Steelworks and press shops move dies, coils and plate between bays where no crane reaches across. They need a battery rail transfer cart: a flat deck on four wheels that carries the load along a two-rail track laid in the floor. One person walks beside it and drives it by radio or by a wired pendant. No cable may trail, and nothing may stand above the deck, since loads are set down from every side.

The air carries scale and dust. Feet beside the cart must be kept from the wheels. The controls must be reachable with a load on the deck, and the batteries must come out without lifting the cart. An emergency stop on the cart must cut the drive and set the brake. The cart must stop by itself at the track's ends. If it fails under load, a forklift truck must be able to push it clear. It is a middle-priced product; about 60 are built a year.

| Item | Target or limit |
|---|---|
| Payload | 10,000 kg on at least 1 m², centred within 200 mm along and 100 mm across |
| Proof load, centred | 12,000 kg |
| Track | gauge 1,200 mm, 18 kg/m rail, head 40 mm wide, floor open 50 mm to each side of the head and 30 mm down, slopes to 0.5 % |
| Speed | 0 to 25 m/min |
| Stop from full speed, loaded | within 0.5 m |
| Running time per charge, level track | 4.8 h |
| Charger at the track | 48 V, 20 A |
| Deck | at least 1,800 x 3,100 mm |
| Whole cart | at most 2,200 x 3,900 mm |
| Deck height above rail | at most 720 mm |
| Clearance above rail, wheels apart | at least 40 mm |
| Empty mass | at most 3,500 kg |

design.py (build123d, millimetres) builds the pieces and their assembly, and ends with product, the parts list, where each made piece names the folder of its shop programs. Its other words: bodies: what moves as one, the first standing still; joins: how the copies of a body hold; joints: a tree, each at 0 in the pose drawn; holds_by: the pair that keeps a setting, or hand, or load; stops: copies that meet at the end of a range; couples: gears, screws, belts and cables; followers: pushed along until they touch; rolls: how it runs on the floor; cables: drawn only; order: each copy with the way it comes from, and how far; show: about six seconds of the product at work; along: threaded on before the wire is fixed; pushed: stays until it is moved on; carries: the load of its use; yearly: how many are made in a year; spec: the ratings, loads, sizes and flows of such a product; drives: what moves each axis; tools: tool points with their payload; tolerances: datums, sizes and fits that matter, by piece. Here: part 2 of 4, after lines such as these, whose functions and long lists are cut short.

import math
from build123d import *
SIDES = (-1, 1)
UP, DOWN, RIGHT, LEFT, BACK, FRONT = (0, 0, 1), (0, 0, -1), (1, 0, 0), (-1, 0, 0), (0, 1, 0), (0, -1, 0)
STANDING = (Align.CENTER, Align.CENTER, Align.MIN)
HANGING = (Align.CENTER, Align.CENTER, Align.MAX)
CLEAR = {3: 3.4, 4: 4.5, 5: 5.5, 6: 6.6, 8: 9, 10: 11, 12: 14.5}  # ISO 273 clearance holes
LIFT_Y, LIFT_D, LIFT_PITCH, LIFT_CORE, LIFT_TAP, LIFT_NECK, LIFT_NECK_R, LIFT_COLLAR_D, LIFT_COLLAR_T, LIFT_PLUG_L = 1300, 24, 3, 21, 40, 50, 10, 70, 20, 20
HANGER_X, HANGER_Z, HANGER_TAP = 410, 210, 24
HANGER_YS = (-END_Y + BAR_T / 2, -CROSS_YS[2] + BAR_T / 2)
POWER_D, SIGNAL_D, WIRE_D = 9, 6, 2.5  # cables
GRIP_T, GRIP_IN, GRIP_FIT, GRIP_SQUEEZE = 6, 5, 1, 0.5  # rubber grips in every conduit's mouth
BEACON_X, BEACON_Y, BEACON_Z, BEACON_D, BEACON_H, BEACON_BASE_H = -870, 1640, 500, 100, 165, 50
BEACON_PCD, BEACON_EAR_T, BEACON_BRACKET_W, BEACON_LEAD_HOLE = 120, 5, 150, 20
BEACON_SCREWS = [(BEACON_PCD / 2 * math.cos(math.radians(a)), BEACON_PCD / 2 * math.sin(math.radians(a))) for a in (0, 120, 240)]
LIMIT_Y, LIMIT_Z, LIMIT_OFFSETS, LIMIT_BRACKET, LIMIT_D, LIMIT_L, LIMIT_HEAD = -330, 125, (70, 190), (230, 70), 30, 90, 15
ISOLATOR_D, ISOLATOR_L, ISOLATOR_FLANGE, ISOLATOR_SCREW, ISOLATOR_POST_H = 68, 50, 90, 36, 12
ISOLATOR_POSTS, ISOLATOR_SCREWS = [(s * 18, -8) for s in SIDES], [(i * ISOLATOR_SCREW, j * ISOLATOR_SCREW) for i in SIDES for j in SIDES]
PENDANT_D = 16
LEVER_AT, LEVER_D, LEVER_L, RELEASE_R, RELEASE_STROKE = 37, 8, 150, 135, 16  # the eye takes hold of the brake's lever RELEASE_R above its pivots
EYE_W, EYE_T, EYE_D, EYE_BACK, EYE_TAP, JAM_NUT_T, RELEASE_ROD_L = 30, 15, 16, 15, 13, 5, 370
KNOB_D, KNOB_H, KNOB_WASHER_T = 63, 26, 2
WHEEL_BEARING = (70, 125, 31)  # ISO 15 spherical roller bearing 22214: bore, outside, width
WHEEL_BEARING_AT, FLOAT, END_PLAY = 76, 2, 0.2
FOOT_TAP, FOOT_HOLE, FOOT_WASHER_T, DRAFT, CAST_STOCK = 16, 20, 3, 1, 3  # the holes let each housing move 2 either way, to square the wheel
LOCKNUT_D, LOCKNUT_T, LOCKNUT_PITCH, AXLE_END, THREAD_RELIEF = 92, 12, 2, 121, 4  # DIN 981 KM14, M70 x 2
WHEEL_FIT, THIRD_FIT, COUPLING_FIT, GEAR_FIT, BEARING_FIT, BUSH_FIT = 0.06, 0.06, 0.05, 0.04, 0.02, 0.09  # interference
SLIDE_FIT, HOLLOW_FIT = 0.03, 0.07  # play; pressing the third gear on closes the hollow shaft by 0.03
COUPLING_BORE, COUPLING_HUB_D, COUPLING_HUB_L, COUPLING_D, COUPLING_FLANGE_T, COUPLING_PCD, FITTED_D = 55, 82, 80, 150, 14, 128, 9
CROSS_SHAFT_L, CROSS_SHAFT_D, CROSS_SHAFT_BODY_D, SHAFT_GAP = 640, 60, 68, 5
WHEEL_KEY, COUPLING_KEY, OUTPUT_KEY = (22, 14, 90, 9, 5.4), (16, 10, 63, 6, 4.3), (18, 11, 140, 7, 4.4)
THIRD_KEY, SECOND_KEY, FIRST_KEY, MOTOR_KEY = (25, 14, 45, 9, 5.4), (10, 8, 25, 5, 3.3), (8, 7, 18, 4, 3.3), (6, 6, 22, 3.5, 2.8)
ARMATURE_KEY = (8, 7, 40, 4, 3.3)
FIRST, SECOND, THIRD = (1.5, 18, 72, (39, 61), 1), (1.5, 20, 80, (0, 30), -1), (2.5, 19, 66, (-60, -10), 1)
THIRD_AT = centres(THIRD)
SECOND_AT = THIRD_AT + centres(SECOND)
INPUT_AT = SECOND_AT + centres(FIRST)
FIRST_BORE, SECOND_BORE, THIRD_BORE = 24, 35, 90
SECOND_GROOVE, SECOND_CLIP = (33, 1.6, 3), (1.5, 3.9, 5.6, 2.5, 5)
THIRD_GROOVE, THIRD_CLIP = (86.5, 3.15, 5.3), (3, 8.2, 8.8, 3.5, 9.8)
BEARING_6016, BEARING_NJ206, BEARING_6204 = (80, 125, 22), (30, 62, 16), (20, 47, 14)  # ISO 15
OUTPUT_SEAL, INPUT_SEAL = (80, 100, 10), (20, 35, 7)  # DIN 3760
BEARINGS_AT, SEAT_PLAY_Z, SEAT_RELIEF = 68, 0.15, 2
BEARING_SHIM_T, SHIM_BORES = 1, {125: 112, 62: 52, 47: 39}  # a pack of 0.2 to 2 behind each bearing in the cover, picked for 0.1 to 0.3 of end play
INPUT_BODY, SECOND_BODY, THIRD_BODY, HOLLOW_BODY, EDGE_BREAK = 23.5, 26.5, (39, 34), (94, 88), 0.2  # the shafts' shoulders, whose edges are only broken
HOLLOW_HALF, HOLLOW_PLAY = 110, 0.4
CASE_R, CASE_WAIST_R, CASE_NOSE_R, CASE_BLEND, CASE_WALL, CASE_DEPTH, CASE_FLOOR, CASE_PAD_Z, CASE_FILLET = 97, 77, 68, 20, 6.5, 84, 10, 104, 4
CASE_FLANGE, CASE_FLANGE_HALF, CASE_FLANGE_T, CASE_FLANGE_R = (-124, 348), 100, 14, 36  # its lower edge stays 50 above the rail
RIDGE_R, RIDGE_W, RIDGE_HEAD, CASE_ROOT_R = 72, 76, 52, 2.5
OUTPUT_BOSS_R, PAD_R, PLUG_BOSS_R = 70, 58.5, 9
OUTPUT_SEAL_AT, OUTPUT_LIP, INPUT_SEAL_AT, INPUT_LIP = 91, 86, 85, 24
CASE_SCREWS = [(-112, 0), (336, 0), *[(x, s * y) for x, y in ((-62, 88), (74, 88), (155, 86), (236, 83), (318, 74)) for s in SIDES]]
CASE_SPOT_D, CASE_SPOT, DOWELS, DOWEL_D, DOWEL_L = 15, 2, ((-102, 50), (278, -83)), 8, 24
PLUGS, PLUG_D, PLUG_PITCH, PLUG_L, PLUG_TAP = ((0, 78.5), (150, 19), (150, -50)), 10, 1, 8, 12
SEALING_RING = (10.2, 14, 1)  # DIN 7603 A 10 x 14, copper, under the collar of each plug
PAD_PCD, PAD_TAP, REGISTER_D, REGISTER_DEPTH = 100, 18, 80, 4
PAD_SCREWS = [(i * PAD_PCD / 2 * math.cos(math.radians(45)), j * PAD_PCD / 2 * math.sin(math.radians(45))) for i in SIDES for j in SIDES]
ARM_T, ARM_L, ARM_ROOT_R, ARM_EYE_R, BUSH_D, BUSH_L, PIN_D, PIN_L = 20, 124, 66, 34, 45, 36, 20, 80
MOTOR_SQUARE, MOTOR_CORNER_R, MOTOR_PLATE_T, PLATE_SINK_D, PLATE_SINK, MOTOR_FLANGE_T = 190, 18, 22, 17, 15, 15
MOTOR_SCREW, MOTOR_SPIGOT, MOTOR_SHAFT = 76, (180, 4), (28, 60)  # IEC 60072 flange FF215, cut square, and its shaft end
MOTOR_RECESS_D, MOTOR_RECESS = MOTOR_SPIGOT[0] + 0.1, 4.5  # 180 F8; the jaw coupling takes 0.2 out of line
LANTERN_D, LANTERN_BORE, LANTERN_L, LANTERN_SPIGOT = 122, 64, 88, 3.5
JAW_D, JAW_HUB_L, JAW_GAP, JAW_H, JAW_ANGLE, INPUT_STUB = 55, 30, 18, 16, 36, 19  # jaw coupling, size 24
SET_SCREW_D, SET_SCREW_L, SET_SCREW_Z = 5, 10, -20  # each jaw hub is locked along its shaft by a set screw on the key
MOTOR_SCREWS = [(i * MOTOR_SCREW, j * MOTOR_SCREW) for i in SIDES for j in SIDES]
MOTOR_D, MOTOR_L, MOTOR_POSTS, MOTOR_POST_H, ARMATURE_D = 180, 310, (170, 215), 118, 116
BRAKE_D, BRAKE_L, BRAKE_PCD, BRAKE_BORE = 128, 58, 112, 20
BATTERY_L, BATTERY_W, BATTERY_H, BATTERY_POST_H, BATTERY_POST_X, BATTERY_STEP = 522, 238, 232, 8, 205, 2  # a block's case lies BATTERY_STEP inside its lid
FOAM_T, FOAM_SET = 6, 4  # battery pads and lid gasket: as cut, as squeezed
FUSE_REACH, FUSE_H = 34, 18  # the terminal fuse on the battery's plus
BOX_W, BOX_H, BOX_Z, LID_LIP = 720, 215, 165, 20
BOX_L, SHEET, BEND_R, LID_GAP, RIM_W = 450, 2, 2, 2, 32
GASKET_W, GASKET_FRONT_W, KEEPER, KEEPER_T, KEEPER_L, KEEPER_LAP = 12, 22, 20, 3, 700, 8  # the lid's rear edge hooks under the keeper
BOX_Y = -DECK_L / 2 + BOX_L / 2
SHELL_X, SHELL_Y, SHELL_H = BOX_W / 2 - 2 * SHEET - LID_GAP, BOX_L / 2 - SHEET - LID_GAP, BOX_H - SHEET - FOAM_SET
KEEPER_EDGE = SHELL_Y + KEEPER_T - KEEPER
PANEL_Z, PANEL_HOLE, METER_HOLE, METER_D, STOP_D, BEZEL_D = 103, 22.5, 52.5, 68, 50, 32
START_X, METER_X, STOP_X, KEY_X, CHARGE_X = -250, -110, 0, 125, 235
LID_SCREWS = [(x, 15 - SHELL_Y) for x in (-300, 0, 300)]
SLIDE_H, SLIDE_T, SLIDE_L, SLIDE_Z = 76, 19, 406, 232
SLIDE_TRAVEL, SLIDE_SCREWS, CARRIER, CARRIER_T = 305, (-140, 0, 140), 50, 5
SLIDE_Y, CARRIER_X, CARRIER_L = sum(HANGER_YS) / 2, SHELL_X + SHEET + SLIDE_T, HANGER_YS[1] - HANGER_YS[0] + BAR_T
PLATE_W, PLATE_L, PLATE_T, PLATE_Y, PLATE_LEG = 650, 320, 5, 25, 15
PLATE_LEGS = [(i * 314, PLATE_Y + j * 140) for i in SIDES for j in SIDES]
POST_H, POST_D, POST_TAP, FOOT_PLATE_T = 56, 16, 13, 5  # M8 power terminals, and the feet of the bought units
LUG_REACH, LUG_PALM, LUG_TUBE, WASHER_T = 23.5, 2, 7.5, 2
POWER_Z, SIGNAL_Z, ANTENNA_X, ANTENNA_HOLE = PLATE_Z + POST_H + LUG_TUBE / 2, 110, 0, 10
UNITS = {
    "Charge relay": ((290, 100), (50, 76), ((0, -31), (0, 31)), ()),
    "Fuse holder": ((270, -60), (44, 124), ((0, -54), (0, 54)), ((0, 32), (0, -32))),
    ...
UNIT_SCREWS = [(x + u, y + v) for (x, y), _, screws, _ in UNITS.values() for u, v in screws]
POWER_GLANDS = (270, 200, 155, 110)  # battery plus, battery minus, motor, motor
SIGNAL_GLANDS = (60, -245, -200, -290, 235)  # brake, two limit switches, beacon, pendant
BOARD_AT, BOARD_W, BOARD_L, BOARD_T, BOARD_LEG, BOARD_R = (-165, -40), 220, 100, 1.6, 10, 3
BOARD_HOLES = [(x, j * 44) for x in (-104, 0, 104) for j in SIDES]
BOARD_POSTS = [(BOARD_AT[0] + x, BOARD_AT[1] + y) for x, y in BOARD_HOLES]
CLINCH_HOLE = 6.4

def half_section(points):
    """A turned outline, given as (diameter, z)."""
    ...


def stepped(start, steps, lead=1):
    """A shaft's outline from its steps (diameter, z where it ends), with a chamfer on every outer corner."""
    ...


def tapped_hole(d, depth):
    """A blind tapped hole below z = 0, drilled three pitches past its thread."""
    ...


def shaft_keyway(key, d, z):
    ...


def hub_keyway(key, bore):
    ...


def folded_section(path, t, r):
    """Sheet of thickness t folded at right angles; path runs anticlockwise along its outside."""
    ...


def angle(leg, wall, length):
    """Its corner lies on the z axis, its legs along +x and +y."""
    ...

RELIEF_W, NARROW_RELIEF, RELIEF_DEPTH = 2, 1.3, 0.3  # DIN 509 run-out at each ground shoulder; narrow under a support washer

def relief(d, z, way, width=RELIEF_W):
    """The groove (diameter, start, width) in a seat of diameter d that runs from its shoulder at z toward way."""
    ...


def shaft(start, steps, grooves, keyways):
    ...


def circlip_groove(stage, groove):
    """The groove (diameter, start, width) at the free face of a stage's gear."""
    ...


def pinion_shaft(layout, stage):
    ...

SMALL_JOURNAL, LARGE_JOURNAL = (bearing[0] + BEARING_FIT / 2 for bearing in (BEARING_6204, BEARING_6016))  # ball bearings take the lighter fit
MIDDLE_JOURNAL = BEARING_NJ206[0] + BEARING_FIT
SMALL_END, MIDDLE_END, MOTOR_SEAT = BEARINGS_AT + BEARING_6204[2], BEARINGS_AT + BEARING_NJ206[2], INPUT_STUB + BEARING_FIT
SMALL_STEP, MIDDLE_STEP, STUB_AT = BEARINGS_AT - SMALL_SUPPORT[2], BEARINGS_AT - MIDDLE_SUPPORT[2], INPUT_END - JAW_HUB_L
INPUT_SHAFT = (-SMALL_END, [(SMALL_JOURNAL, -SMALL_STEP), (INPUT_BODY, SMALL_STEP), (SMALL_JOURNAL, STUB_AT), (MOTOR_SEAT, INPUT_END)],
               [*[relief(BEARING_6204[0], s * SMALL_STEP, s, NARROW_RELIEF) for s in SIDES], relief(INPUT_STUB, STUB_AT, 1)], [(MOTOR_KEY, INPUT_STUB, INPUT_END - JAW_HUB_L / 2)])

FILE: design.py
SECOND_SHAFT = (-SMALL_END, [(SMALL_JOURNAL, -BEARINGS_AT), (SECOND_BODY, FIRST[3][0]), (FIRST_BORE + GEAR_FIT, FIRST[3][1]), (INPUT_BODY, SMALL_STEP), (SMALL_JOURNAL, SMALL_END)],
                [relief(BEARING_6204[0], -BEARINGS_AT, -1), relief(BEARING_6204[0], SMALL_STEP, 1, NARROW_RELIEF), relief(FIRST_BORE, FIRST[3][0], 1)], [(FIRST_KEY, FIRST_BORE, sum(FIRST[3]) / 2 + 1)])
THIRD_SHAFT = (-MIDDLE_END, [(MIDDLE_JOURNAL, -BEARINGS_AT), (THIRD_BODY[0], SECOND[3][0]), (SECOND_BORE + GEAR_FIT, SECOND[3][1] + sum(SECOND_GROOVE[1:])), (THIRD_BODY[1], MIDDLE_STEP), (MIDDLE_JOURNAL, MIDDLE_END)],
               [relief(BEARING_NJ206[0], -BEARINGS_AT, -1), relief(BEARING_NJ206[0], MIDDLE_STEP, 1, NARROW_RELIEF), relief(SECOND_BORE, SECOND[3][0], 1), circlip_groove(SECOND, SECOND_GROOVE)],
               [(SECOND_KEY, SECOND_BORE, sum(SECOND[3]) / 2 + 1)])
HOLLOW_SHAFT = (HOLLOW_PLAY - HOLLOW_HALF, [(LARGE_JOURNAL, -BEARINGS_AT), (HOLLOW_BODY[0], THIRD[3][0]), (THIRD_BORE + THIRD_FIT, THIRD[3][1] + sum(THIRD_GROOVE[1:])), (HOLLOW_BODY[1], BEARINGS_AT), (LARGE_JOURNAL, HOLLOW_HALF)],
                [*[relief(BEARING_6016[0], s * BEARINGS_AT, s) for s in SIDES], relief(THIRD_BORE, THIRD[3][0], 1), circlip_groove(THIRD, THIRD_GROOVE)], [(THIRD_KEY, THIRD_BORE, sum(THIRD[3]) / 2 + 1)])


def make_input_shaft():
    return pinion_shaft(INPUT_SHAFT, FIRST)


def make_second_shaft():
    return pinion_shaft(SECOND_SHAFT, SECOND)


def make_third_shaft():
    return pinion_shaft(THIRD_SHAFT, THIRD)


def make_hollow_shaft():
    """The inner keyway faces +x, the outer one lies opposite."""
    start, bore = HOLLOW_SHAFT[0], CROSS_SHAFT_D
    with BuildPart() as part:
        add(shaft(*HOLLOW_SHAFT), rotation=(0, 0, 180))
        revolve(half_section([(0, start), (bore + 2, start), (bore, start + 1), (bore, HOLLOW_HALF - 1), (bore + 2, HOLLOW_HALF), (0, HOLLOW_HALF)]), Axis.Z, mode=Mode.SUBTRACT)
        extrude(hub_keyway(OUTPUT_KEY, bore), HOLLOW_HALF, both=True, mode=Mode.SUBTRACT)
    return part.part


def tangent_outline(r0, r1, length):
    """Two circles, at x = 0 and x = length, joined by their tangents."""
    touch = math.acos((r0 - r1) / length)
    c, s = math.cos(touch), math.sin(touch)
    with BuildSketch() as outline:
        with BuildLine():
            ThreePointArc((r0 * c, r0 * s), (-r0, 0), (r0 * c, -r0 * s))
            Line((r0 * c, -r0 * s), (length + r1 * c, -r1 * s))
            ThreePointArc((length + r1 * c, -r1 * s), (length + r1, 0), (length + r1 * c, r1 * s))
            Line((length + r1 * c, r1 * s), (r0 * c, r0 * s))
        make_face()
    return outline.sketch


def case_outline(inside):
    """Round the third gear, then narrower, which leaves the flange room for its screws; so far inside the outer skin."""
    with BuildSketch() as outline:
        add(tangent_outline(CASE_WAIST_R - inside, CASE_NOSE_R - inside, INPUT_AT))
        Circle(CASE_R - inside)
        fillet([v for v in outline.vertices() if 0 < v.X < CASE_R], CASE_BLEND + inside)
    return outline.sketch


def gear_room(below):
    """The oil room, from so far below the joint face; a ridge on its floor holds the bearing seats."""
    with BuildPart() as room:
        extrude(Plane.XY.offset(-below) * case_outline(CASE_WALL), CASE_DEPTH + below, taper=DRAFT)
        fillet(room.edges().group_by(Axis.Z)[-1], CASE_FILLET)
        with BuildSketch(Plane.XY.offset(BEARINGS_AT)) as ridge:
            Circle(RIDGE_R)
            Rectangle(INPUT_AT, RIDGE_W, align=(Align.MIN, Align.CENTER))
            with Locations((INPUT_AT - RIDGE_HEAD, 0)):
                Rectangle(2 * CASE_R, 2 * CASE_R, align=(Align.MIN, Align.CENTER))
            fillet([v for v in ridge.vertices() if abs(abs(v.Y) - RIDGE_W / 2) < 0.01], 2 * CASE_FILLET)
        extrude(amount=CASE_DEPTH - BEARINGS_AT + 1, taper=-2 * DRAFT, mode=Mode.SUBTRACT)
    return room.part


def gear_body(stock):
    """The outside of both halves of the reducer; stock is left on the joint face and on the pads."""
    back = CASE_DEPTH + CASE_FLOOR
    with BuildPart() as body:
        extrude(case_outline(0), back, taper=DRAFT)
        fillet(body.edges().group_by(Axis.Z)[-1], CASE_FILLET + 1)
        with BuildSketch(Plane.XY.offset(-stock)):
            with Locations((sum(CASE_FLANGE) / 2, 0)):
                RectangleRounded(CASE_FLANGE[1] - CASE_FLANGE[0], 2 * CASE_FLANGE_HALF, CASE_FLANGE_R)
        extrude(amount=CASE_FLANGE_T + stock, taper=DRAFT)
        fillet(body.faces().filter_by(Plane.XY).filter_by_position(Axis.Z, CASE_FLANGE_T - 0.1, CASE_FLANGE_T + 0.1)[0].inner_wires()[0].edges(), CASE_ROOT_R)
        with BuildSketch(Plane.XY.offset(back)):
            add(tangent_outline(OUTPUT_BOSS_R, PLUG_BOSS_R, PLUGS[0][1]), rotation=90)  # the output's boss runs out to the drain
            for x, y, r in ((INPUT_AT, 0, PAD_R), *[(x, y, PLUG_BOSS_R) for x, y in PLUGS[1:]]):
                with Locations((x, y)):
                    Circle(r)
        extrude(amount=CASE_PAD_Z + stock - back, taper=2 * DRAFT)
        skin = body.faces().filter_by(Plane.XY).filter_by_position(Axis.Z, back - 0.1, back + 0.1).sort_by(SortBy.AREA)[-1]
        fillet([edge for root in skin.inner_wires() for edge in root.edges()], CASE_ROOT_R)
    return body.part


def seat_steps(shim, bearing, *beyond):
    """A bearing seat, as (diameter, depth from the joint face), with what lies behind it."""
    floor = BEARINGS_AT + bearing[2] + SEAT_PLAY_Z + shim
    return [(bearing[1], floor), *(beyond or [(bearing[1] - 9, floor + SEAT_RELIEF)])]


def seats_of_half(shim, *input_seal):
    return {0: seat_steps(shim, BEARING_6016, (OUTPUT_SEAL[1], OUTPUT_SEAL_AT + OUTPUT_SEAL[2]), (OUTPUT_LIP, CASE_PAD_Z)), THIRD_AT: seat_steps(shim, BEARING_NJ206),
            SECOND_AT: seat_steps(shim, BEARING_6204), INPUT_AT: seat_steps(shim, BEARING_6204, *input_seal)}


CASE_SEATS, COVER_SEATS = seats_of_half(0), seats_of_half(BEARING_SHIM_T, (INPUT_SEAL[1], INPUT_SEAL_AT + INPUT_SEAL[2]), (INPUT_LIP, CASE_PAD_Z))


def machined_half(seats, dowels):
    with BuildPart() as half:
        add(gear_body(0))
        add(gear_room(0), mode=Mode.SUBTRACT)
        for x, steps in seats.items():
            starts = [BEARINGS_AT + 1, *(z for _, z in steps)]
            walls = [point for (d, z), start in zip(steps, starts) for point in ((d, start), (d, z))]
            outline = half_section([(0, BEARINGS_AT), (steps[0][0] + 2, BEARINGS_AT), *walls, (0, steps[-1][1])])
            revolve(outline.moved(Location((x, 0, 0))), Axis((x, 0, 0), UP), mode=Mode.SUBTRACT)
        with Locations(*[(INPUT_AT + x, y, CASE_PAD_Z) for x, y in PAD_SCREWS]):
            add(tapped_hole(10, PAD_TAP), mode=Mode.SUBTRACT)
        with Locations(*dowels):
            Hole(DOWEL_D / 2, CASE_FLANGE_T + 1)
    return half.part


def make_gear_case():
    """The half away from the motor; it is turned over about x, so its y counts downward."""
    with BuildPart() as case:
        add(machined_half(CASE_SEATS, [(x, -y) for x, y in DOWELS]))
        with Locations(*CASE_SCREWS):
            Hole(8 / 2, CASE_FLANGE_T + 1)  # M8
        with Locations(*[(x, y, CASE_PAD_Z) for x, y in PLUGS]):
            Hole(PLUG_D / 2, PLUG_TAP)  # M10 x 1
            Hole((PLUG_D - PLUG_PITCH) / 2, CASE_PAD_Z - BEARINGS_AT + 1)
    return case.part


def make_gear_cover():
    with BuildPart() as cover:
        add(machined_half(COVER_SEATS, DOWELS))
        with Locations(*[(x, y, CASE_FLANGE_T + CASE_ROOT_R) for x, y in CASE_SCREWS]):
            CounterBoreHole(CLEAR[8] / 2, CASE_SPOT_D / 2, CASE_SPOT + CASE_ROOT_R, CASE_FLANGE_T + CASE_ROOT_R)
        with Locations((INPUT_AT, 0, CASE_PAD_Z)):
            Cylinder(REGISTER_D / 2, REGISTER_DEPTH, align=HANGING, mode=Mode.SUBTRACT)  # centres the motor's lantern
    return cover.part


LANTERN_PILOT = REGISTER_D - SLIDE_FIT
LANTERN_OUTSIDE = stepped(-LANTERN_SPIGOT, [(LANTERN_PILOT, 0), (LANTERN_D, LANTERN_L), (LANTERN_PILOT, LANTERN_L + LANTERN_SPIGOT)], 0.5)


def make_motor_lantern():
    """It houses the jaw coupling; both ends are alike."""
    with BuildPart() as lantern:
        revolve(half_section([(LANTERN_BORE, -LANTERN_SPIGOT), *LANTERN_OUTSIDE, (LANTERN_BORE, LANTERN_L + LANTERN_SPIGOT)]), Axis.Z)
        with Locations(*PAD_SCREWS):
            Hole(CLEAR[10] / 2)
    return lantern.part


def make_motor_plate():
    with BuildPart() as plate:
        with BuildSketch():
            RectangleRounded(MOTOR_SQUARE, MOTOR_SQUARE, MOTOR_CORNER_R)
            Circle(REGISTER_D / 2, mode=Mode.SUBTRACT)
        extrude(amount=MOTOR_PLATE_T)
        with Locations((0, 0, MOTOR_PLATE_T)):
            Cylinder(MOTOR_RECESS_D / 2, MOTOR_RECESS, align=HANGING, mode=Mode.SUBTRACT)
        with Locations(*[(x, y, MOTOR_PLATE_T) for x, y in PAD_SCREWS]):
            CounterBoreHole(CLEAR[10] / 2, PLATE_SINK_D / 2, PLATE_SINK)
        with Locations(*MOTOR_SCREWS):
            Hole(12 / 2)  # M12
    return plate.part


def make_torque_arm():
    with BuildPart() as arm:
        extrude(tangent_outline(ARM_ROOT_R, ARM_EYE_R, ARM_L), ARM_T)
        with Locations(*PAD_SCREWS):
            Hole(CLEAR[10] / 2)
        with Locations((ARM_L, 0)):
            Hole(BUSH_D / 2)
        chamfer([e for e in arm.edges().filter_by(GeomType.CIRCLE).group_by(Axis.Z)[-1] if abs(e.radius - BUSH_D / 2) < 0.01], 1)
    return arm.part


# ---------------------------------------------------------------- control drawer

SHELL_PATH = [(RIM_W - SHELL_Y, SHELL_H), (-SHELL_Y, SHELL_H), (-SHELL_Y, 0), (SHELL_Y, 0), (SHELL_Y, SHELL_H), (SHELL_Y - RIM_W, SHELL_H)]
# holes as (x, z, diameter) in the walls, and (x, y, diameter) in the floor
FRONT_HOLES = [(METER_X, PANEL_Z, METER_HOLE), *[(x, PANEL_Z, PANEL_HOLE) for x in (START_X, STOP_X, KEY_X, CHARGE_X)]]
BACK_HOLES = [*[(x, POWER_Z, 20.5) for x in POWER_GLANDS], *[(x, SIGNAL_Z, 16.5) for x in SIGNAL_GLANDS], (ANTENNA_X, SIGNAL_Z, ANTENNA_HOLE + 0.5)]
FLOOR_HOLES = [(x, y, CLEAR[6]) for x, y in PLATE_LEGS]


def make_drawer_shell():
    with BuildPart() as shell:
        extrude(Plane.YZ * folded_section(SHELL_PATH, SHEET, BEND_R), SHELL_X, both=True)
        for y, holes in ((-SHELL_Y, FRONT_HOLES), (SHELL_Y, BACK_HOLES)):
            for x, z, d in holes:
                with Locations(Plane((x, y, z), z_dir=BACK)):
                    Hole(d / 2, 2 * SHEET)
        for x, y, d in FLOOR_HOLES:
            with Locations((x, y)):
                Hole(d / 2, 2 * SHEET)
        with Locations(*[(x, y, SHELL_H) for x, y in LID_SCREWS]):
            Hole(CLINCH_HOLE / 2, 2 * SHEET)
    return shell.part


def make_drawer_side():
    with BuildPart() as side:
        with BuildSketch():
            RectangleRounded(2 * SHELL_Y, SHELL_H, BEND_R + SHEET, align=(Align.CENTER, Align.MIN))
            with Locations(*[(SLIDE_Y - BOX_Y + y, SLIDE_Z - BOX_Z) for y in SLIDE_SCREWS]):
                Circle(6 / 2, mode=Mode.SUBTRACT)
        extrude(amount=SHEET)
    return side.part


LID_HOLE, LID_CORNER = 6.5, 1  # each lip stops this far short of the next bend
LIP_X, LIP_Y = (size / 2 - BEND_R - SHEET - LID_CORNER for size in (BOX_W, BOX_L))
LID_TAIL = KEEPER_EDGE + KEEPER_LAP
SIDE_LIPS = [(-BOX_W / 2, LID_LIP), (-BOX_W / 2, 0), (BOX_W / 2, 0), (BOX_W / 2, LID_LIP)]
FRONT_LIP = [(0, 0), (BOX_L / 2, 0), (BOX_L / 2, LID_LIP)]
LID_HOLES = [(x, -y) for x, y in LID_SCREWS]


def make_drawer_lid():
    """It lies on its back, its front at +y: the lips rise along +z."""
    with BuildPart() as lid:
        extrude(Plane.XZ.offset(LID_TAIL) * folded_section(SIDE_LIPS, SHEET, BEND_R), LID_TAIL + LIP_Y, dir=BACK)
        extrude(Plane.YZ * folded_section(FRONT_LIP, SHEET, BEND_R), LIP_X, both=True)
        with Locations(*LID_HOLES):
            Hole(LID_HOLE / 2, 2 * SHEET)
    return lid.part


def make_lid_keeper():
    return angle(KEEPER, KEEPER_T, KEEPER_L)


LID_SPACER_D = 10


def make_lid_gasket():
    """Drawn as cut; the lid squeezes it to FOAM_SET on the rims and on the sides' edges."""
    front, back = BEND_R + SHEET - SHELL_Y, SHELL_Y - RIM_W + GASKET_W
    with BuildPart() as gasket:
        with BuildSketch():
            with Locations((0, front)):
                RectangleRounded(BOX_W - 2 * SHEET, back - front, 1, align=(Align.CENTER, Align.MIN))
            with Locations((0, front + GASKET_FRONT_W)):
                RectangleRounded(BOX_W - 2 * (SHEET + GASKET_W), back - front - GASKET_FRONT_W - GASKET_W, 5, align=(Align.CENTER, Align.MIN), mode=Mode.SUBTRACT)
            with Locations(*LID_SCREWS):
                Circle((LID_SPACER_D - GRIP_SQUEEZE) / 2, mode=Mode.SUBTRACT)
        extrude(amount=FOAM_T)
    return gasket.part


def make_mounting_plate():
    with BuildPart() as plate:
        with BuildSketch():
            with Locations((0, PLATE_Y)):
                RectangleRounded(PLATE_W, PLATE_L, 5)
        extrude(amount=PLATE_T)
        with Locations(*PLATE_LEGS):
            Hole(CLEAR[6] / 2)
        with Locations(*UNIT_SCREWS):
            Hole(5 / 2)  # M5
        with Locations(*BOARD_POSTS):
            Hole(3 / 2)  # M3
    return plate.part


# where each hole starts, its direction and its diameter
CARRIER_HOLES = [*[((HANGER_X - CARRIER_X, 0, y - SLIDE_Y), BACK, 12) for y in HANGER_YS], *[((0, SLIDE_Z - HANGER_Z + CARRIER_T, z), RIGHT, 6) for z in SLIDE_SCREWS]]


def make_slide_carrier():
    """An angle: the leg along x lies under the hangers, the leg along y carries the slide."""
    with BuildPart() as carrier:
        add(angle(CARRIER, CARRIER_T, CARRIER_L))
        for at, along, d in CARRIER_HOLES:
            with Locations(Plane(at, z_dir=along)):
                Hole(d / 2, 2 * CARRIER_T)
    return carrier.part


def make_relay_board():
    with BuildPart() as board:
        with BuildSketch():
            RectangleRounded(BOARD_W, BOARD_L, BOARD_R)
            with Locations(*BOARD_HOLES):
                Circle(3.2 / 2, mode=Mode.SUBTRACT)
        extrude(amount=BOARD_T)
    return board.part


# ---------------------------------------------------------------- bought: fasteners, bearings, seals

HEXAGON = {8: (13, 5.3, 6.8), 10: (16, 6.4, 8.4), 16: (24, 10, 14.8)}  # across flats, bolt head, nut
LID_WASHER_T = 1
CAP_HEAD = {3: (5.5, 2.5), 5: (8.5, 4), 6: (10, 5), 8: (13, 6), 10: (16, 8), 12: (18, 10)}  # head, key


def hexagon(flats, height, bore=0):
    corner, edge = flats / math.cos(math.radians(30)), 0.06 * flats
    with BuildPart() as part:
        revolve(half_section([(bore, 0), (flats - 0.1, 0), (corner + 0.1, edge), (corner + 0.1, height - edge), (flats - 0.1, height), (bore, height)]), Axis.Z)
        with BuildSketch():
            RegularPolygon(flats / 2, 6, major_radius=False)
        extrude(amount=height, mode=Mode.INTERSECT)
    return part.part


def shank(d, length):
    return [(0, -length), (d - 1.2, -length), (d, 0.6 - length)]


def make_hex_bolt(d, length):
    with BuildPart() as bolt:
        add(hexagon(*HEXAGON[d][:2]))
        revolve(half_section([*shank(d, length), (d, 0), (0, 0)]), Axis.Z)
    return bolt.part


def socket_screw(outline, top, key, depth):
    with BuildPart() as screw:
        revolve(half_section([*outline, (0, top)]), Axis.Z)
        with BuildSketch(Plane.XY.offset(top)):
            RegularPolygon(key / 2, 6, major_radius=False)
        extrude(amount=-depth, mode=Mode.SUBTRACT)
    return screw.part


def make_cap_screw(d, length):
    head, key = CAP_HEAD[d]
    return socket_screw([*shank(d, length), (d, 0), (head, 0), (head, 0.9 * d), (head - 0.2 * d, d)], d, key, 0.55 * d)


def make_button_screw(d, length):
    head, height, key = {5: (9.5, 2.75, 3), 6: (10.5, 3.3, 4)}[d]
    return socket_screw([*shank(d, length), (d, 0), (head, 0), (head, 0.15 * height), (0.85 * head, 0.55 * height), (0.5 * head, height)], height, key, 0.6 * height)


def make_hatch_screw():
    return socket_screw([*shank(10, 20), (10, -6.2), (22.4, 0)], 0, 6, 4.4)


def make_set_screw():
    return socket_screw([*shank(SET_SCREW_D, SET_SCREW_L), (SET_SCREW_D, 0)], 0, 2.5, 3.9)


def make_lifting_plug():
    """It keeps scale out of a lifting boss."""
    return socket_screw([*shank(LIFT_D, LIFT_PLUG_L), (LIFT_D, 0)], 0, 12, 10)


def make_nut(d):
    return hexagon(HEXAGON[d][0], HEXAGON[d][2], d)


def make_jam_nut():
    return hexagon(HEXAGON[10][0], JAM_NUT_T, 10)


def make_lock_nut(d):
    """With its nylon insert."""
    flats, _, nut = HEXAGON[d]
    top = {8: 9.2, 10: 11.4}[d]
    with BuildPart() as part:
        add(make_nut(d))
        revolve(half_section([(d, nut), (flats - 0.8, nut), (flats - 0.8, top - 0.9), (flats - 2.6, top), (d, top)]), Axis.Z)
    return part.part


FITTED_L, FITTED_BOLT_L = 25.5, 40


def make_fitted_bolt():
    """DIN 609: its ground shank fills the reamed holes of both flanges."""
    with BuildPart() as bolt:
        add(hexagon(*HEXAGON[8][:2]))
        revolve(half_section([*shank(8, FITTED_BOLT_L), (8, -FITTED_L - 1), (FITTED_D, -FITTED_L), (FITTED_D, 0), (0, 0)]), Axis.Z)
    return bolt.part


def ring(bore, outside, width):
    with BuildPart() as part:
        revolve(half_section([(bore, 0), (outside, 0), (outside, width), (bore, width)]), Axis.Z)
    return part.part


def make_spring_washer():
    with BuildPart() as washer:
        add(ring(8.1, 14.8, WASHER_T))
        with Locations(Location((6, 0, WASHER_T / 2), (30, 0, 0))):
            Box(6, 0.5, 4 * WASHER_T, mode=Mode.SUBTRACT)
    return washer.part


def make_foot_washer():
    return ring(17, 30, FOOT_WASHER_T)


def make_knob_washer():
    return ring(10.5, 20, KNOB_WASHER_T)


def make_support_washer(d, outside, width):
    return ring(d + 0.06, outside, width)


def make_circlip(groove, thickness, back, lug, hole, gap):
    """DIN 471, as it sits on its groove's floor."""
    inner, lug_w = groove[0] / 2, 2 * hole
    lug_x = (gap + lug_w) / 2
    with BuildPart() as clip:
        with BuildSketch() as outline:
            with Locations((0, 0.2 * back)):
                Circle(inner + 0.8 * back)  # off centre: the ring thins toward its lugs
            with Locations(*[(s * lug_x, -0.6 * inner) for s in SIDES]):
                Rectangle(lug_w, inner + lug, align=(Align.CENTER, Align.MAX))
            Circle(inner + lug, mode=Mode.INTERSECT)
            Circle(inner, mode=Mode.SUBTRACT)
            Rectangle(gap, inner + 2 * lug, align=(Align.CENTER, Align.MAX), mode=Mode.SUBTRACT)
            fillet(outline.vertices(), 0.15 * back)
            with Locations(*[(s * lug_x, -math.sqrt((inner + lug - hole) ** 2 - lug_x ** 2)) for s in SIDES]):
                Circle(hole / 2, mode=Mode.SUBTRACT)
        extrude(amount=thickness)
    return clip.part


def make_bearing_shim(bearing):
    """A pack of shim rings, drawn as one"""
    return ring(SHIM_BORES[bearing[1]], bearing[1] - 0.2, BEARING_SHIM_T)


def make_lid_washer():
    return ring(5.3, 10, LID_WASHER_T)


def make_lid_spacer():
    return ring(5.3, LID_SPACER_D, FOAM_SET)


def make_threaded_rod(length):
    with BuildPart() as rod:
        Cylinder(10 / 2, length, align=HANGING)
        chamfer(rod.edges().filter_by(GeomType.CIRCLE), 0.6)
    return rod.part


def make_star_knob():
    """Tapped through; its hub bears on z = 0."""
    with BuildPart() as knob:
        Cylinder(26 / 2, KNOB_H / 2, align=STANDING)
        with BuildSketch(Plane.XY.offset(KNOB_H / 2)):
            Circle(KNOB_D / 2)
            with PolarLocations(KNOB_D / 2 + 3, 7):
                Circle(9, mode=Mode.SUBTRACT)
        extrude(amount=KNOB_H / 2)
        Hole(10 / 2)
    return knob.part


def make_dowel():
    with BuildPart() as dowel:
        Cylinder(DOWEL_D / 2, DOWEL_L, align=STANDING)
        chamfer(dowel.edges().filter_by(GeomType.CIRCLE), 0.8)
    return dowel.part


def make_key(key):
    with BuildPart() as part:
        with BuildSketch():
            SlotOverall(key[2], key[0])
        extrude(amount=key[1])
        chamfer(part.faces().sort_by(Axis.Z)[0].edges() + part.faces().sort_by(Axis.Z)[-1].edges(), 0.4)
    return part.part


def make_clinch_nut():
    with BuildPart() as nut:
        revolve(half_section([(5, -0.9), (CLINCH_HOLE, -0.9), (CLINCH_HOLE, 0), (8.7, 0), (8.7, 2), (5, 2)]), Axis.Z)
    return nut.part


def make_plate_standoff():
    return hexagon(10, PLATE_LEG, 6)


def make_board_standoff():
    with BuildPart() as standoff:
        add(hexagon(5.5, BOARD_LEG))
        Cylinder(3 / 2, 6, align=HANGING)
        with Locations((0, 0, BOARD_LEG)):
            Hole(3 / 2, 6)
    return standoff.part


def make_seal(d, outside, width):
    """Its back is on z = 0, its sprung lip faces +z."""
    h = outside - d
    with BuildPart() as seal:
        case = [(0.93, 0), (1, 0.1), (1, 0.9), (0.93, 1), (0.76, 1), (0.72, 0.28)]
        lip = [(0.3, 0.28), (0.25, 0.42), (0.36, 0.8), (0.3, 0.95), (0.23, 0.95), (0, 0.72), (0.205, 0.28), (0.22, 0)]
        revolve(half_section([*[(d + a * h, b * width) for a, b in case], *[(d + 2 * a * width, b * width) for a, b in lip]]), Axis.Z)
    return seal.part


RING_CORNER = 1  # ISO 15, the least corner of these rings


def make_ball_inner_ring(d, outside, width):
    with BuildPart() as part:
        add(ring(d, d + 0.32 * (outside - d), width))
        chamfer([e for e in part.edges().filter_by(GeomType.CIRCLE) if e.radius < d / 2 + 0.01], RING_CORNER)
        with Locations((0, 0, width / 2)):
            Torus((d + outside) / 4, 0.15 * (outside - d) + 0.03, mode=Mode.SUBTRACT)
    return part.part


def make_ball_outer_ring(d, outside, width):
    """With its balls and shields."""
    with BuildPart() as part:
        add(ring(d + 0.32 * (outside - d) + 0.6, outside, width))
        chamfer([e for e in part.edges().filter_by(GeomType.CIRCLE) if e.radius > outside / 2 - 0.01], 0.3)
        with Locations((0, 0, width / 2)):
            Torus((d + outside) / 4, 0.15 * (outside - d))
    return part.part


def make_middle_inner_ring():
    """Its rib, at z = 0, takes the thrust of the helical teeth."""
    d, _, width = BEARING_NJ206
    with BuildPart() as part:
        revolve(half_section([(d, RING_CORNER), (d + 2 * RING_CORNER, 0), (41.2, 0), (41.2, 2.95), (37.5, 2.95), (37.5, width), (d, width)]), Axis.Z)
    return part.part


def make_middle_outer_ring():
    """With its rollers."""
    _, outside, width = BEARING_NJ206
    with BuildPart() as part:
        add(ring(52.5, outside, width))
        chamfer([e for e in part.edges().filter_by(GeomType.CIRCLE) if e.radius > outside / 2 - 0.01], 0.3)
        with Locations((0, 0, width / 2)):
            with PolarLocations(46.5 / 2, 13):
                Cylinder(8.95 / 2, 10)
    return part.part


RACE_R, ROLLER_D, ROLLER_L, ROLLER_TILT, ROLLERS = 57, 12, 11, 8, 14


def make_roller_outer_ring():
    _, outside, width = WHEEL_BEARING
    with BuildPart() as part:
        Cylinder(outside / 2, width, align=STANDING)
        chamfer(part.edges().filter_by(GeomType.CIRCLE), 1)
        with Locations((0, 0, width / 2)):
            Sphere(RACE_R, mode=Mode.SUBTRACT)
    return part.part


def make_roller_inner_ring():
    """With its two rows of rollers."""
    d, _, width = WHEEL_BEARING
    reach = math.sqrt((RACE_R - 0.05) ** 2 - (ROLLER_L / 2) ** 2) - ROLLER_D / 2
    with BuildPart() as part:
        revolve(half_section([(d + 2, 0), (87, 0), (92, width / 2), (87, width), (d + 2, width), (d, width - 1), (d, 1)]), Axis.Z)
        with Locations(*[Pos(0, 0, width / 2) * Rot(0, 0, 360 * (k + s / 4) / ROLLERS) * Rot(0, s * ROLLER_TILT, 0) * Pos(reach, 0, 0) for s in SIDES for k in range(ROLLERS)]):
            Cylinder(ROLLER_D / 2, ROLLER_L)
    return part.part


def make_locating_ring():
    return ring(114, WHEEL_BEARING[1] - 0.2, FLOAT)


def make_locknut():
    with BuildPart() as nut:
        revolve(half_section([(WHEEL_BEARING[0], 0), (85, 0), (LOCKNUT_D, 3), (LOCKNUT_D, LOCKNUT_T), (WHEEL_BEARING[0], LOCKNUT_T)]), Axis.Z)
        with PolarLocations(LOCKNUT_D / 2, 4):
            Box(7, 8, 3 * LOCKNUT_T, mode=Mode.SUBTRACT)
    return nut.part


def make_grease_nipple():
    with BuildPart() as nipple:
        add(hexagon(7, 3))
        revolve(half_section([*shank(6, 5.5), (6, 3), (4.9, 4.4), (4.9, 5.8), (6.5, 6.8), (6.5, 7.9), (3.2, 10.5), (0, 10.5)]), Axis.Z)
    return nipple.part


def make_oil_plug():
    return socket_screw([*shank(PLUG_D, PLUG_L), (PLUG_D, 0), (14, 0), (14, 2.5), (13, 3)], 3, 5, 5)


def make_sealing_ring():
    return ring(*SEALING_RING)


def make_breather():
    with BuildPart() as plug:
        add(hexagon(14, 7))
        revolve(half_section([*shank(PLUG_D, PLUG_L), (PLUG_D, 9), (13, 9), (13, 14), (10, 16), (0, 16)]), Axis.Z)
    return plug.part


def make_rubber_bush():
    """Rubber bonded between two steel sleeves; the inner one is the longer."""
    with BuildPart() as bush:
        half = [(PIN_D + 0.1, BUSH_L / 2), (26, BUSH_L / 2), (26, 14), (40, 11), (40, 13), (BUSH_D - 1, 13), (BUSH_D + BUSH_FIT, 12)]
        revolve(half_section([*half, *[(d, -z) for d, z in half[::-1]]]), Axis.Z)
    return bush.part


def make_clevis_pin():
    with BuildPart() as pin:
        revolve(half_section([(0, -PIN_L), (PIN_D - 3.2, -PIN_L), (PIN_D, 4 - PIN_L), (PIN_D, 0), (30, 0), (30, 3), (26, 5), (0, 5)]), Axis.Z)
        with Locations(Plane((0, 0, 8 - PIN_L), z_dir=BACK)):
            Hole(5 / 2)
    return pin.part


def make_split_pin():
    """Its legs are spread once it is through the clevis pin."""
    with BuildPart() as pin:
        Cylinder(4.6 / 2, PIN_D + 2, align=HANGING)
        with Locations(*[Plane((0, s * 0.9, -PIN_D - 1), z_dir=(0, s, -1)) for s in SIDES]):
            Cylinder(1.2, 11, align=STANDING)
        with Locations(Plane((0, 0, 4), z_dir=RIGHT)):
            Torus(3.4, 1.3)
        Cylinder(4.6 / 2, 1.5, align=STANDING)
    return pin.part

def make_rigid_half():
    """The flange's face is on z = 0."""
    start = SHAFT_GAP / 2
    end, root = start + COUPLING_HUB_L, COUPLING_HUB_D + 8
    with BuildPart() as half:
        revolve(half_section([(COUPLING_BORE, start), (root, start), (root, 0), (COUPLING_D, 0), (COUPLING_D, COUPLING_FLANGE_T), (root, COUPLING_FLANGE_T), (COUPLING_HUB_D, COUPLING_FLANGE_T + 4),
                              (COUPLING_HUB_D, end), (COUPLING_BORE + 1, end), (COUPLING_BORE, end - 0.5)]), Axis.Z)
        extrude(hub_keyway(COUPLING_KEY, COUPLING_BORE), end, mode=Mode.SUBTRACT)
        with PolarLocations(COUPLING_PCD / 2, 6):
            Hole(FITTED_D / 2)
    return half.part


JAW_BORE = 36


def jaws(count, turn):
    """Sectors of the jaw coupling's rim; the first lies turn from +x."""
    with BuildSketch() as sectors:
        with PolarLocations(0, count, turn):
            Polygon((0, 0), *[(JAW_D, s * JAW_D * math.tan(math.radians(JAW_ANGLE / 2))) for s in SIDES], align=None)
        Circle(JAW_BORE / 2, mode=Mode.SUBTRACT)
        Circle(JAW_D / 2, mode=Mode.INTERSECT)
    return sectors.sketch


def make_jaw_hub(bore, key, turn):
    """The shaft ends at z = 0, where the jaws begin."""
    with BuildPart() as hub:
        Cylinder(JAW_D / 2, JAW_HUB_L, align=HANGING)
        extrude(jaws(3, turn), JAW_H, dir=UP)
        Hole(bore / 2)
        extrude(hub_keyway(key, bore), -JAW_HUB_L, mode=Mode.SUBTRACT)
        with Locations(Plane((JAW_D / 2, 0, SET_SCREW_Z), z_dir=RIGHT)):
            Hole(SET_SCREW_D / 2, (JAW_D - bore) / 2)  # M5
    return hub.part


def make_spider():
    with BuildPart() as spider:
        Cylinder(JAW_D / 2 - 0.5, 2 * JAW_H - JAW_GAP)
        Hole(27 / 2)
        extrude(jaws(6, 0), JAW_GAP, both=True, mode=Mode.SUBTRACT)
    return spider.part


# ---------------------------------------------------------------- bought: motor, brake, battery, beacon

BRAKE_SCREWS = [(BRAKE_PCD / 2 * math.cos(math.radians(a)), BRAKE_PCD / 2 * math.sin(math.radians(a))) for a in (30, 150, 270)]
MOTOR_PILOT, MOTOR_NOSE, BRAKE_TAP, PIVOT_D = MOTOR_SPIGOT[0] - SLIDE_FIT, MOTOR_SPIGOT[1], 15, 8


def post(height):
    """An M8 power terminal."""
    with BuildPart() as part:
        Cylinder(POST_D / 2, height, align=STANDING)
        with Locations((0, 0, height)):
            Hole(8 / 2, POST_TAP)
    return part.part


def make_motor_stator():
    """The flange's face is on z = 0; the terminals point to +y."""
    with BuildPart() as stator:
        with BuildSketch():
            RectangleRounded(MOTOR_SQUARE, MOTOR_SQUARE, MOTOR_CORNER_R)
        extrude(amount=MOTOR_FLANGE_T)
        revolve(half_section([(0, -MOTOR_NOSE), (MOTOR_PILOT - 1, -MOTOR_NOSE), (MOTOR_PILOT, 0.5 - MOTOR_NOSE), (MOTOR_PILOT, 1), (MOTOR_D - 10, 1), (MOTOR_D - 10, 35), (MOTOR_D, 35),
                              (MOTOR_D, MOTOR_L - 30), (MOTOR_D - 10, MOTOR_L - 30), (MOTOR_D - 10, MOTOR_L - 6), (MOTOR_D - 22, MOTOR_L), (0, MOTOR_L)]), Axis.Z)
        with Locations((0, MOTOR_D / 2, sum(MOTOR_POSTS) / 2)):
            Box(50, 24, 90)  # terminal block
        with Locations(*[Plane((0, MOTOR_D / 2, z), z_dir=BACK) for z in MOTOR_POSTS]):
            add(post(MOTOR_POST_H - MOTOR_D / 2))
        revolve(half_section([(0, -MOTOR_NOSE), (30.1, -MOTOR_NOSE), (30.1, 30), (150, 30), (150, 60), (ARMATURE_D + 2, 60), (ARMATURE_D + 2, 190), (150, 190), (150, MOTOR_L - 25),
                              (25.1, MOTOR_L - 25), (25.1, MOTOR_L), (0, MOTOR_L)]), Axis.Z, mode=Mode.SUBTRACT)  # bearings, poles and the room for the windings
        with Locations(*MOTOR_SCREWS):
            Hole(CLEAR[12] / 2, MOTOR_FLANGE_T)
        with Locations(*[(x, y, MOTOR_L) for x, y in BRAKE_SCREWS]):
            Hole(6 / 2, BRAKE_TAP)
    return stator.part


def make_motor_rotor():
    """Keyed shaft end, end windings, core, commutator, and the brake's keyed stub."""
    d, end = MOTOR_SHAFT[0], -MOTOR_SHAFT[1]  # 28 j6, IEC 60072
    with BuildPart() as rotor:
        revolve(half_section([(0, end), (d - 2, end), (d, end + 1), (d, 0), (30, 0), (30, 30.2), (50, 30.2), (50, 38), (90, 38), (104, 60), (ARMATURE_D, 60), (ARMATURE_D, 190), (104, 190), (90, 215), (70, 215), (70, 265),
                              (32, 265), (32, MOTOR_L - 25.2), (25, MOTOR_L - 25.2), (25, MOTOR_L + 9), (BRAKE_BORE, MOTOR_L + 9), (BRAKE_BORE, MOTOR_L + 32), (0, MOTOR_L + 32)]), Axis.Z)
        add(shaft_keyway(ARMATURE_KEY, MOTOR_SHAFT[0], end + 5 + ARMATURE_KEY[2] / 2))
        with Locations((BRAKE_BORE / 2, 0, MOTOR_L + 19)):
            Box(5, MOTOR_KEY[0], 18)
    return rotor.part


def make_brake_body():
    """Friction flange, armature plate and coil body, with the pivots of the hand release."""
    with BuildPart() as body:
        revolve(half_section([(36, 0), (BRAKE_D, 0), (BRAKE_D, 9), (BRAKE_D - 4, 9), (BRAKE_D - 4, 25), (BRAKE_D, 25), (BRAKE_D, BRAKE_L - 1), (BRAKE_D - 2, BRAKE_L), (36, BRAKE_L),
                              (36, 18), (102, 18), (102, 9), (36, 9)]), Axis.Z)
        with Locations(*[Plane((s * (BRAKE_D / 2 - 2), 0, LEVER_AT), z_dir=(s, 0, 0)) for s in SIDES]):
            Cylinder(PIVOT_D / 2 + 2, 3.5, align=STANDING)
            Cylinder(PIVOT_D / 2, 10, align=STANDING)
        with Locations(*BRAKE_SCREWS):
            Hole(6.4 / 2)
    return body.part


def make_brake_lever():
    """The hand release's yoke and lever; its pivots lie on the x axis."""
    inside, outside = BRAKE_D / 2 + 2, BRAKE_D / 2 + 7
    with BuildPart() as lever:
        with BuildSketch():
            Circle(outside)
            Circle(inside, mode=Mode.SUBTRACT)
            Rectangle(2 * BRAKE_D, BRAKE_D, align=(Align.CENTER, Align.MAX), mode=Mode.SUBTRACT)
            with Locations(*[(s * (inside + outside) / 2, 0) for s in SIDES]):
                Rectangle(outside - inside, 16)
        extrude(amount=7, both=True)
        with Locations(Plane((0, inside + 2, 0), z_dir=BACK)):
            Cylinder(LEVER_D / 2, LEVER_L - inside - 2, align=STANDING)
        with Locations(Plane.YZ):
            Cylinder(PIVOT_D / 2 + 0.05, 2 * BRAKE_D, mode=Mode.SUBTRACT)
    return lever.part


def make_brake_disc():
    with BuildPart() as disc:
        revolve(half_section([(BRAKE_BORE, 9), (100, 9), (100, 18), (34, 18), (34, 29), (BRAKE_BORE, 29)]), Axis.Z)
        extrude(hub_keyway(MOTOR_KEY, BRAKE_BORE), BRAKE_L, mode=Mode.SUBTRACT)
    return disc.part


def make_battery():
    with BuildPart() as battery:
        with BuildSketch():
            RectangleRounded(BATTERY_L - 2 * BATTERY_STEP, BATTERY_W - 2 * BATTERY_STEP, 6)
        extrude(amount=BATTERY_H)
        with BuildSketch(Plane.XY.offset(BATTERY_H)):
            RectangleRounded(BATTERY_L, BATTERY_W, 8)
        extrude(amount=-28)
        with Locations(*[(s * BATTERY_POST_X, 0, BATTERY_H + BATTERY_POST_H) for s in SIDES]):
            Cylinder(POST_D / 2, BATTERY_POST_H, align=HANGING)
            Hole(8 / 2, POST_TAP)
    return battery.part


def make_cable_lug():
    with BuildPart() as lug:
        with BuildSketch():
            Circle(6.5)
            Rectangle(8, 13, align=(Align.MIN, Align.CENTER))
            Circle(8.4 / 2, mode=Mode.SUBTRACT)
        extrude(amount=LUG_PALM)
        with BuildSketch(Plane.XZ):
            Polygon((8, 0), (13, 0), (13, LUG_TUBE - 1), (8, LUG_PALM), align=None)
        extrude(amount=LUG_TUBE / 2, both=True)
        with Locations(Plane((LUG_REACH, 0, LUG_TUBE / 2), z_dir=RIGHT)):
            Cylinder(LUG_TUBE / 2 - 0.05, 11, align=HANGING)
            Hole(5.5 / 2, 10)
    return lug.part


def make_terminal_boot():
    """It grips the terminal bolt's head, and roofs the lug over."""
    head = LUG_PALM + WASHER_T
    with BuildPart() as boot:
        with Locations((0, 0, LUG_PALM + 0.2)):
            Cylinder(11, 10, align=STANDING)
            fillet(boot.edges().group_by(Axis.Z)[-1], 2)
            Box(LUG_REACH + 3, POWER_D + 4, 8, align=(Align.MIN, Align.CENTER, Align.MIN))
        Cylinder(7.6, head, align=STANDING, mode=Mode.SUBTRACT)
        with BuildSketch():
            RegularPolygon((HEXAGON[8][0] - GRIP_SQUEEZE) / 2, 6, major_radius=False)
        extrude(amount=head + HEXAGON[8][1], mode=Mode.SUBTRACT)
        with BuildSketch(Plane.XZ):
            Polygon((8.5, 0), (30, 0), (30, 8.4), (13, 8.4), (8.5, 3), align=None)
        extrude(amount=POWER_D / 2 + 0.1, both=True, mode=Mode.SUBTRACT)
    return boot.part


def make_terminal_fuse():
    """Its strap lies on the battery's post; the cable's lug goes on top of the fuse."""
    with BuildPart() as fuse:
        with BuildSketch():
            with Locations((FUSE_REACH / 2, 0)):
                SlotCenterToCenter(FUSE_REACH, POST_D)
            Circle(8.4 / 2, mode=Mode.SUBTRACT)
        extrude(amount=LUG_PALM)
        with BuildSketch():
            with Locations((FUSE_REACH, 0)):
                RectangleRounded(22, 22, 3)
        extrude(amount=FUSE_H - 4)
        with Locations((FUSE_REACH, 0, FUSE_H)):
            Cylinder(POST_D / 2, 4, align=HANGING)
            Hole(8 / 2, POST_TAP)
    return fuse.part


def make_beacon_base():
    with BuildPart() as base:
        with BuildSketch():
            with PolarLocations(BEACON_PCD / 2 - 8, 3):
                SlotCenterToCenter(16, 16)
        extrude(amount=BEACON_EAR_T)
        Cylinder(BEACON_D / 2, BEACON_BASE_H, align=STANDING)
        with Locations(*BEACON_SCREWS):
            Hole(CLEAR[5] / 2)
    return base.part


def make_beacon_lens():
    with BuildPart() as lens:
        with Locations((0, 0, BEACON_BASE_H)):
            Cone(BEACON_D / 2, BEACON_D / 2 - 3, BEACON_H - BEACON_BASE_H, align=STANDING)
        fillet(lens.edges().group_by(Axis.Z)[-1], 18)
        offset(amount=-2.5, openings=lens.faces().sort_by(Axis.Z)[0])
    return lens.part


def make_limit_switch():
    """Its sensing face is on z = 0, at the end of a plastic head."""
    with BuildPart() as switch:
        revolve(half_section([(0, 0), (LIMIT_D - 5, 0), (LIMIT_D - 3, 1), (LIMIT_D - 3, LIMIT_HEAD), (LIMIT_D, LIMIT_HEAD), (LIMIT_D, LIMIT_L - 12), (24, LIMIT_L - 12), (24, LIMIT_L - 4), (10, LIMIT_L), (0, LIMIT_L)]), Axis.Z)
    return switch.part


# ---------------------------------------------------------------- bought: drawer slides and switchgear

SLIDE_WEB, SLIDE_STOP, THIN_NUT_T, METER_NUT_T = 5, 10, 5, 8


def make_slide_track():
    """Along x, its front end at +x; its back lies in z = 0."""
    with BuildPart() as track:
        Box(SLIDE_L, SLIDE_H, 15, align=STANDING)
        fillet(track.edges().filter_by(Axis.X), 2)
        with Locations((3, 0, SLIDE_WEB)):
            Box(SLIDE_L, SLIDE_H - 6, 7, align=STANDING, mode=Mode.SUBTRACT)
            Box(SLIDE_L, SLIDE_H - 20, 15, align=STANDING, mode=Mode.SUBTRACT)
        with Locations((3 - SLIDE_L / 2 + 1.5 * SLIDE_STOP + SLIDE_TRAVEL, 0, SLIDE_WEB)):
            Box(SLIDE_STOP, 20, 2.5, align=STANDING)
        with Locations(*[(x, 0) for x in SLIDE_SCREWS]):
            Hole(5 / 2)
    return track.part


def make_slide_runner():
    with BuildPart() as runner:
        with Locations((1.5, 0, 8)):
            Box(SLIDE_L - 3, SLIDE_H - 6.1, 3.9, align=STANDING)
            Box(SLIDE_L - 3, SLIDE_H - 24, SLIDE_T - 8, align=STANDING)
        with Locations((3 - SLIDE_L / 2 + SLIDE_STOP / 2, 0, 8)):
            Box(SLIDE_STOP, 20, 2.5, align=HANGING)
        with Locations(*[(x, 0) for x in SLIDE_SCREWS]):
            Hole(5 / 2)
    return runner.part


def switchgear(name, *blocks):
    """A bought unit on its foot: blocks (x, y, length, width, height) and its power terminals."""
    _, foot, screws, posts = UNITS[name]
    with BuildPart() as unit:
        with BuildSketch():
            RectangleRounded(*foot, 6)
        extrude(amount=FOOT_PLATE_T)
        for x, y, length, width, height in blocks:
            with BuildSketch():
                with Locations((x, y)):
                    RectangleRounded(length, width, 3)
            extrude(amount=height)
        for x, y in posts:
            with Locations((x, y)):
                add(post(POST_H))
        with Locations(*screws):
            Hole(CLEAR[5] / 2)
    return unit.part


def make_isolator():
    """Its flange lies on z = 0, with a lug for the padlock; the terminals are behind the panel"""
    with BuildPart() as isolator:
        with BuildSketch():
            RectangleRounded(ISOLATOR_FLANGE, ISOLATOR_FLANGE, 8)
        extrude(amount=FOOT_PLATE_T)
        Cylinder(ISOLATOR_D / 2, ISOLATOR_L, align=HANGING)
        Cylinder(ISOLATOR_D / 2, 12, align=STANDING)
        with Locations((0, -ISOLATOR_D / 2 + 2, 12)):
            Box(14, 4, 20, align=STANDING)
        with Locations(Plane((0, -ISOLATOR_D / 2, 24), z_dir=BACK)):
            Hole(8 / 2, 10)
        revolve(half_section([(0, 2), (20.1, 2), (20.1, 6.1), (12, 6.1), (12, 12), (0, 12)]), Axis.Z, mode=Mode.SUBTRACT)  # holds the handle's stem
        with Locations(*[Plane((x, y, -ISOLATOR_L), z_dir=DOWN) for x, y in ISOLATOR_POSTS]):
            Cylinder(POST_D / 2, ISOLATOR_POST_H, align=STANDING)
        with Locations(*[Plane((x, y, -ISOLATOR_L - ISOLATOR_POST_H), z_dir=DOWN) for x, y in ISOLATOR_POSTS]):
            Cylinder(8 / 2, POST_TAP, align=HANGING, mode=Mode.SUBTRACT)
        with Locations(*ISOLATOR_SCREWS):
            Hole(CLEAR[5] / 2)
    return isolator.part


def make_isolator_handle():
    with BuildPart() as handle:
        revolve(half_section([(0, 2), (20, 2), (20, 6), (11.9, 6), (11.9, 12), (56, 12), (56, 16), (0, 16)]), Axis.Z)
        with BuildSketch(Plane.XY.offset(16)):
            SlotOverall(56, 14)
        extrude(amount=22)
        with Locations(Plane((ISOLATOR_D / 2, 0, 24), z_dir=RIGHT)):
            Hole(8 / 2, 22)
    return handle.part


def make_charge_relay():
    return switchgear("Charge relay", (0, 0, 46, 48, 44))


def make_fuse_holder():
    return switchgear("Fuse holder", (0, 0, 40, 88, 38), (0, 0, 24, 36, 58))


def make_fuse_block():
    return switchgear("Fuse block", (0, 0, 62, 46, 24), (0, 8, 56, 22, 38))


def make_contactor():
    return switchgear("Contactor", (0, -28, 66, 40, 40), (0, 18, 58, 58, 66))


def make_controller():
    return switchgear("Controller", (0, 0, 156, 136, 40), (20, -48, 60, 20, 52))


def make_converter():
    return switchgear("Converter", (0, 10, 76, 88, 30), (0, -44, 60, 16, 22), *[(x, 10, 6.5, 84, 42) for x in range(-30, 31, 12)])


def make_receiver():
    return switchgear("Receiver", (0, 6, 140, 74, 46), (0, -36, 110, 14, 22))


def fitting(front, behind):
    """A panel fitting: its turned outline in front of the panel, and an M22 barrel behind it."""
    with BuildPart() as part:
        revolve(half_section([(0, -behind), (20, -behind), (20, -14), (22, -13), (22, 0), *front]), Axis.Z)
    return part.part


def make_start_button():
    return fitting([(BEZEL_D + 4, 0), (BEZEL_D + 4, 3), (BEZEL_D - 4, 7), (20, 7), (20, 5), (18, 5), (18, 8), (14, 9), (0, 9)], 40)


def make_stop_body():
    return fitting([(30, 0), (30, 7), (28, 8), (18, 8), (18, 2), (0, 2)], 16)


def make_stop_head():
    with BuildPart() as head:
        revolve(half_section([(0, 2), (17.9, 2), (17.9, 13), (STOP_D, 13), (STOP_D, 24), (0, 24)]), Axis.Z)
        fillet(head.edges().group_by(Axis.Z)[-1].filter_by(GeomType.CIRCLE), 7)
    return head.part


def make_contact_block():
    with BuildPart() as block:
        with BuildSketch(Plane.XY.offset(-12)):
            RectangleRounded(30, 40, 2)
        extrude(amount=-34)
        with Locations((0, 0, -12)):
            Hole(22 / 2, 4)
    return block.part


def make_key_switch():
    with BuildPart() as switch:
        add(fitting([(BEZEL_D, 0), (BEZEL_D, 8), (BEZEL_D - 4, 11), (20, 11), (20, 9), (18, 9), (18, 12), (0, 12)], 40))
        with Locations((0, 0, 12)):
            Box(2.5, 11, 10, mode=Mode.SUBTRACT)
    return switch.part


SHELL_D, SHELL_L = 27, 14  # the charging socket's threaded shell


def make_charging_socket():
    """Two power poles and a pilot."""
    with BuildPart() as socket:
        add(fitting([(BEZEL_D + 2, 0), (BEZEL_D + 2, 3), (SHELL_D, 3), (SHELL_D, SHELL_L - 1), (SHELL_D - 1, SHELL_L), (22, SHELL_L), (22, 9), (0, 9)], 24))
        for x, y, d in ((-5.5, -2, 5), (5.5, -2, 5), (0, 6, 2)):
            with Locations((x, y, 9)):
                Hole(d / 2, 7)
        with Locations((0, -10.5, 9)):
            Box(3, 3, 5, align=STANDING)  # keys the plug
    return socket.part


def make_socket_cap():
    with BuildPart() as cap:
        revolve(half_section([(SHELL_D, 4), (SHELL_D + 4, 4), (SHELL_D + 4, SHELL_L + 1), (SHELL_D + 2, SHELL_L + 2), (0, SHELL_L + 2), (0, SHELL_L), (SHELL_D, SHELL_L)]), Axis.Z)
        with PolarLocations(SHELL_D / 2 + 2.5, 12):
            Hole(1.2)
    return cap.part


def make_pendant_socket():
    """A smaller shell than the charger's plug, with eight fine poles"""
    with BuildPart() as socket:
        revolve(half_section([*shank(PENDANT_D, 18), (PENDANT_D, 0), (22, 0), (22, 3), (PENDANT_D, 3), (PENDANT_D, 11), (13, 11), (13, 7), (0, 7)]), Axis.Z)
        with Locations((0, 0, 7)):
            with PolarLocations(3.5, 8, 90):
                Hole(0.8, 5)
            with Locations((0, -6.2)):
                Box(2, 2, 4, align=STANDING)  # keys the plug
    return socket.part


def make_thin_nut(flats, d):
    return hexagon(flats, THIN_NUT_T, d)


def make_meter_nut():
    return ring(52, 64, METER_NUT_T)


def make_meter():
    """Its bezel laps over the glass."""
    with BuildPart() as meter:
        revolve(half_section([(0, -42), (50, -42), (52, -40), (52, 0), (METER_D, 0), (METER_D, 3), (METER_D - 6, 7), (48, 7), (46, 5), (49, 5), (49, 3), (0, 3)]), Axis.Z)
    return meter.part


def make_meter_glass():
    with BuildPart() as glass:
        revolve(half_section([(0, 3), (48.9, 3), (48.9, 5), (0, 5)]), Axis.Z)
    return glass.part
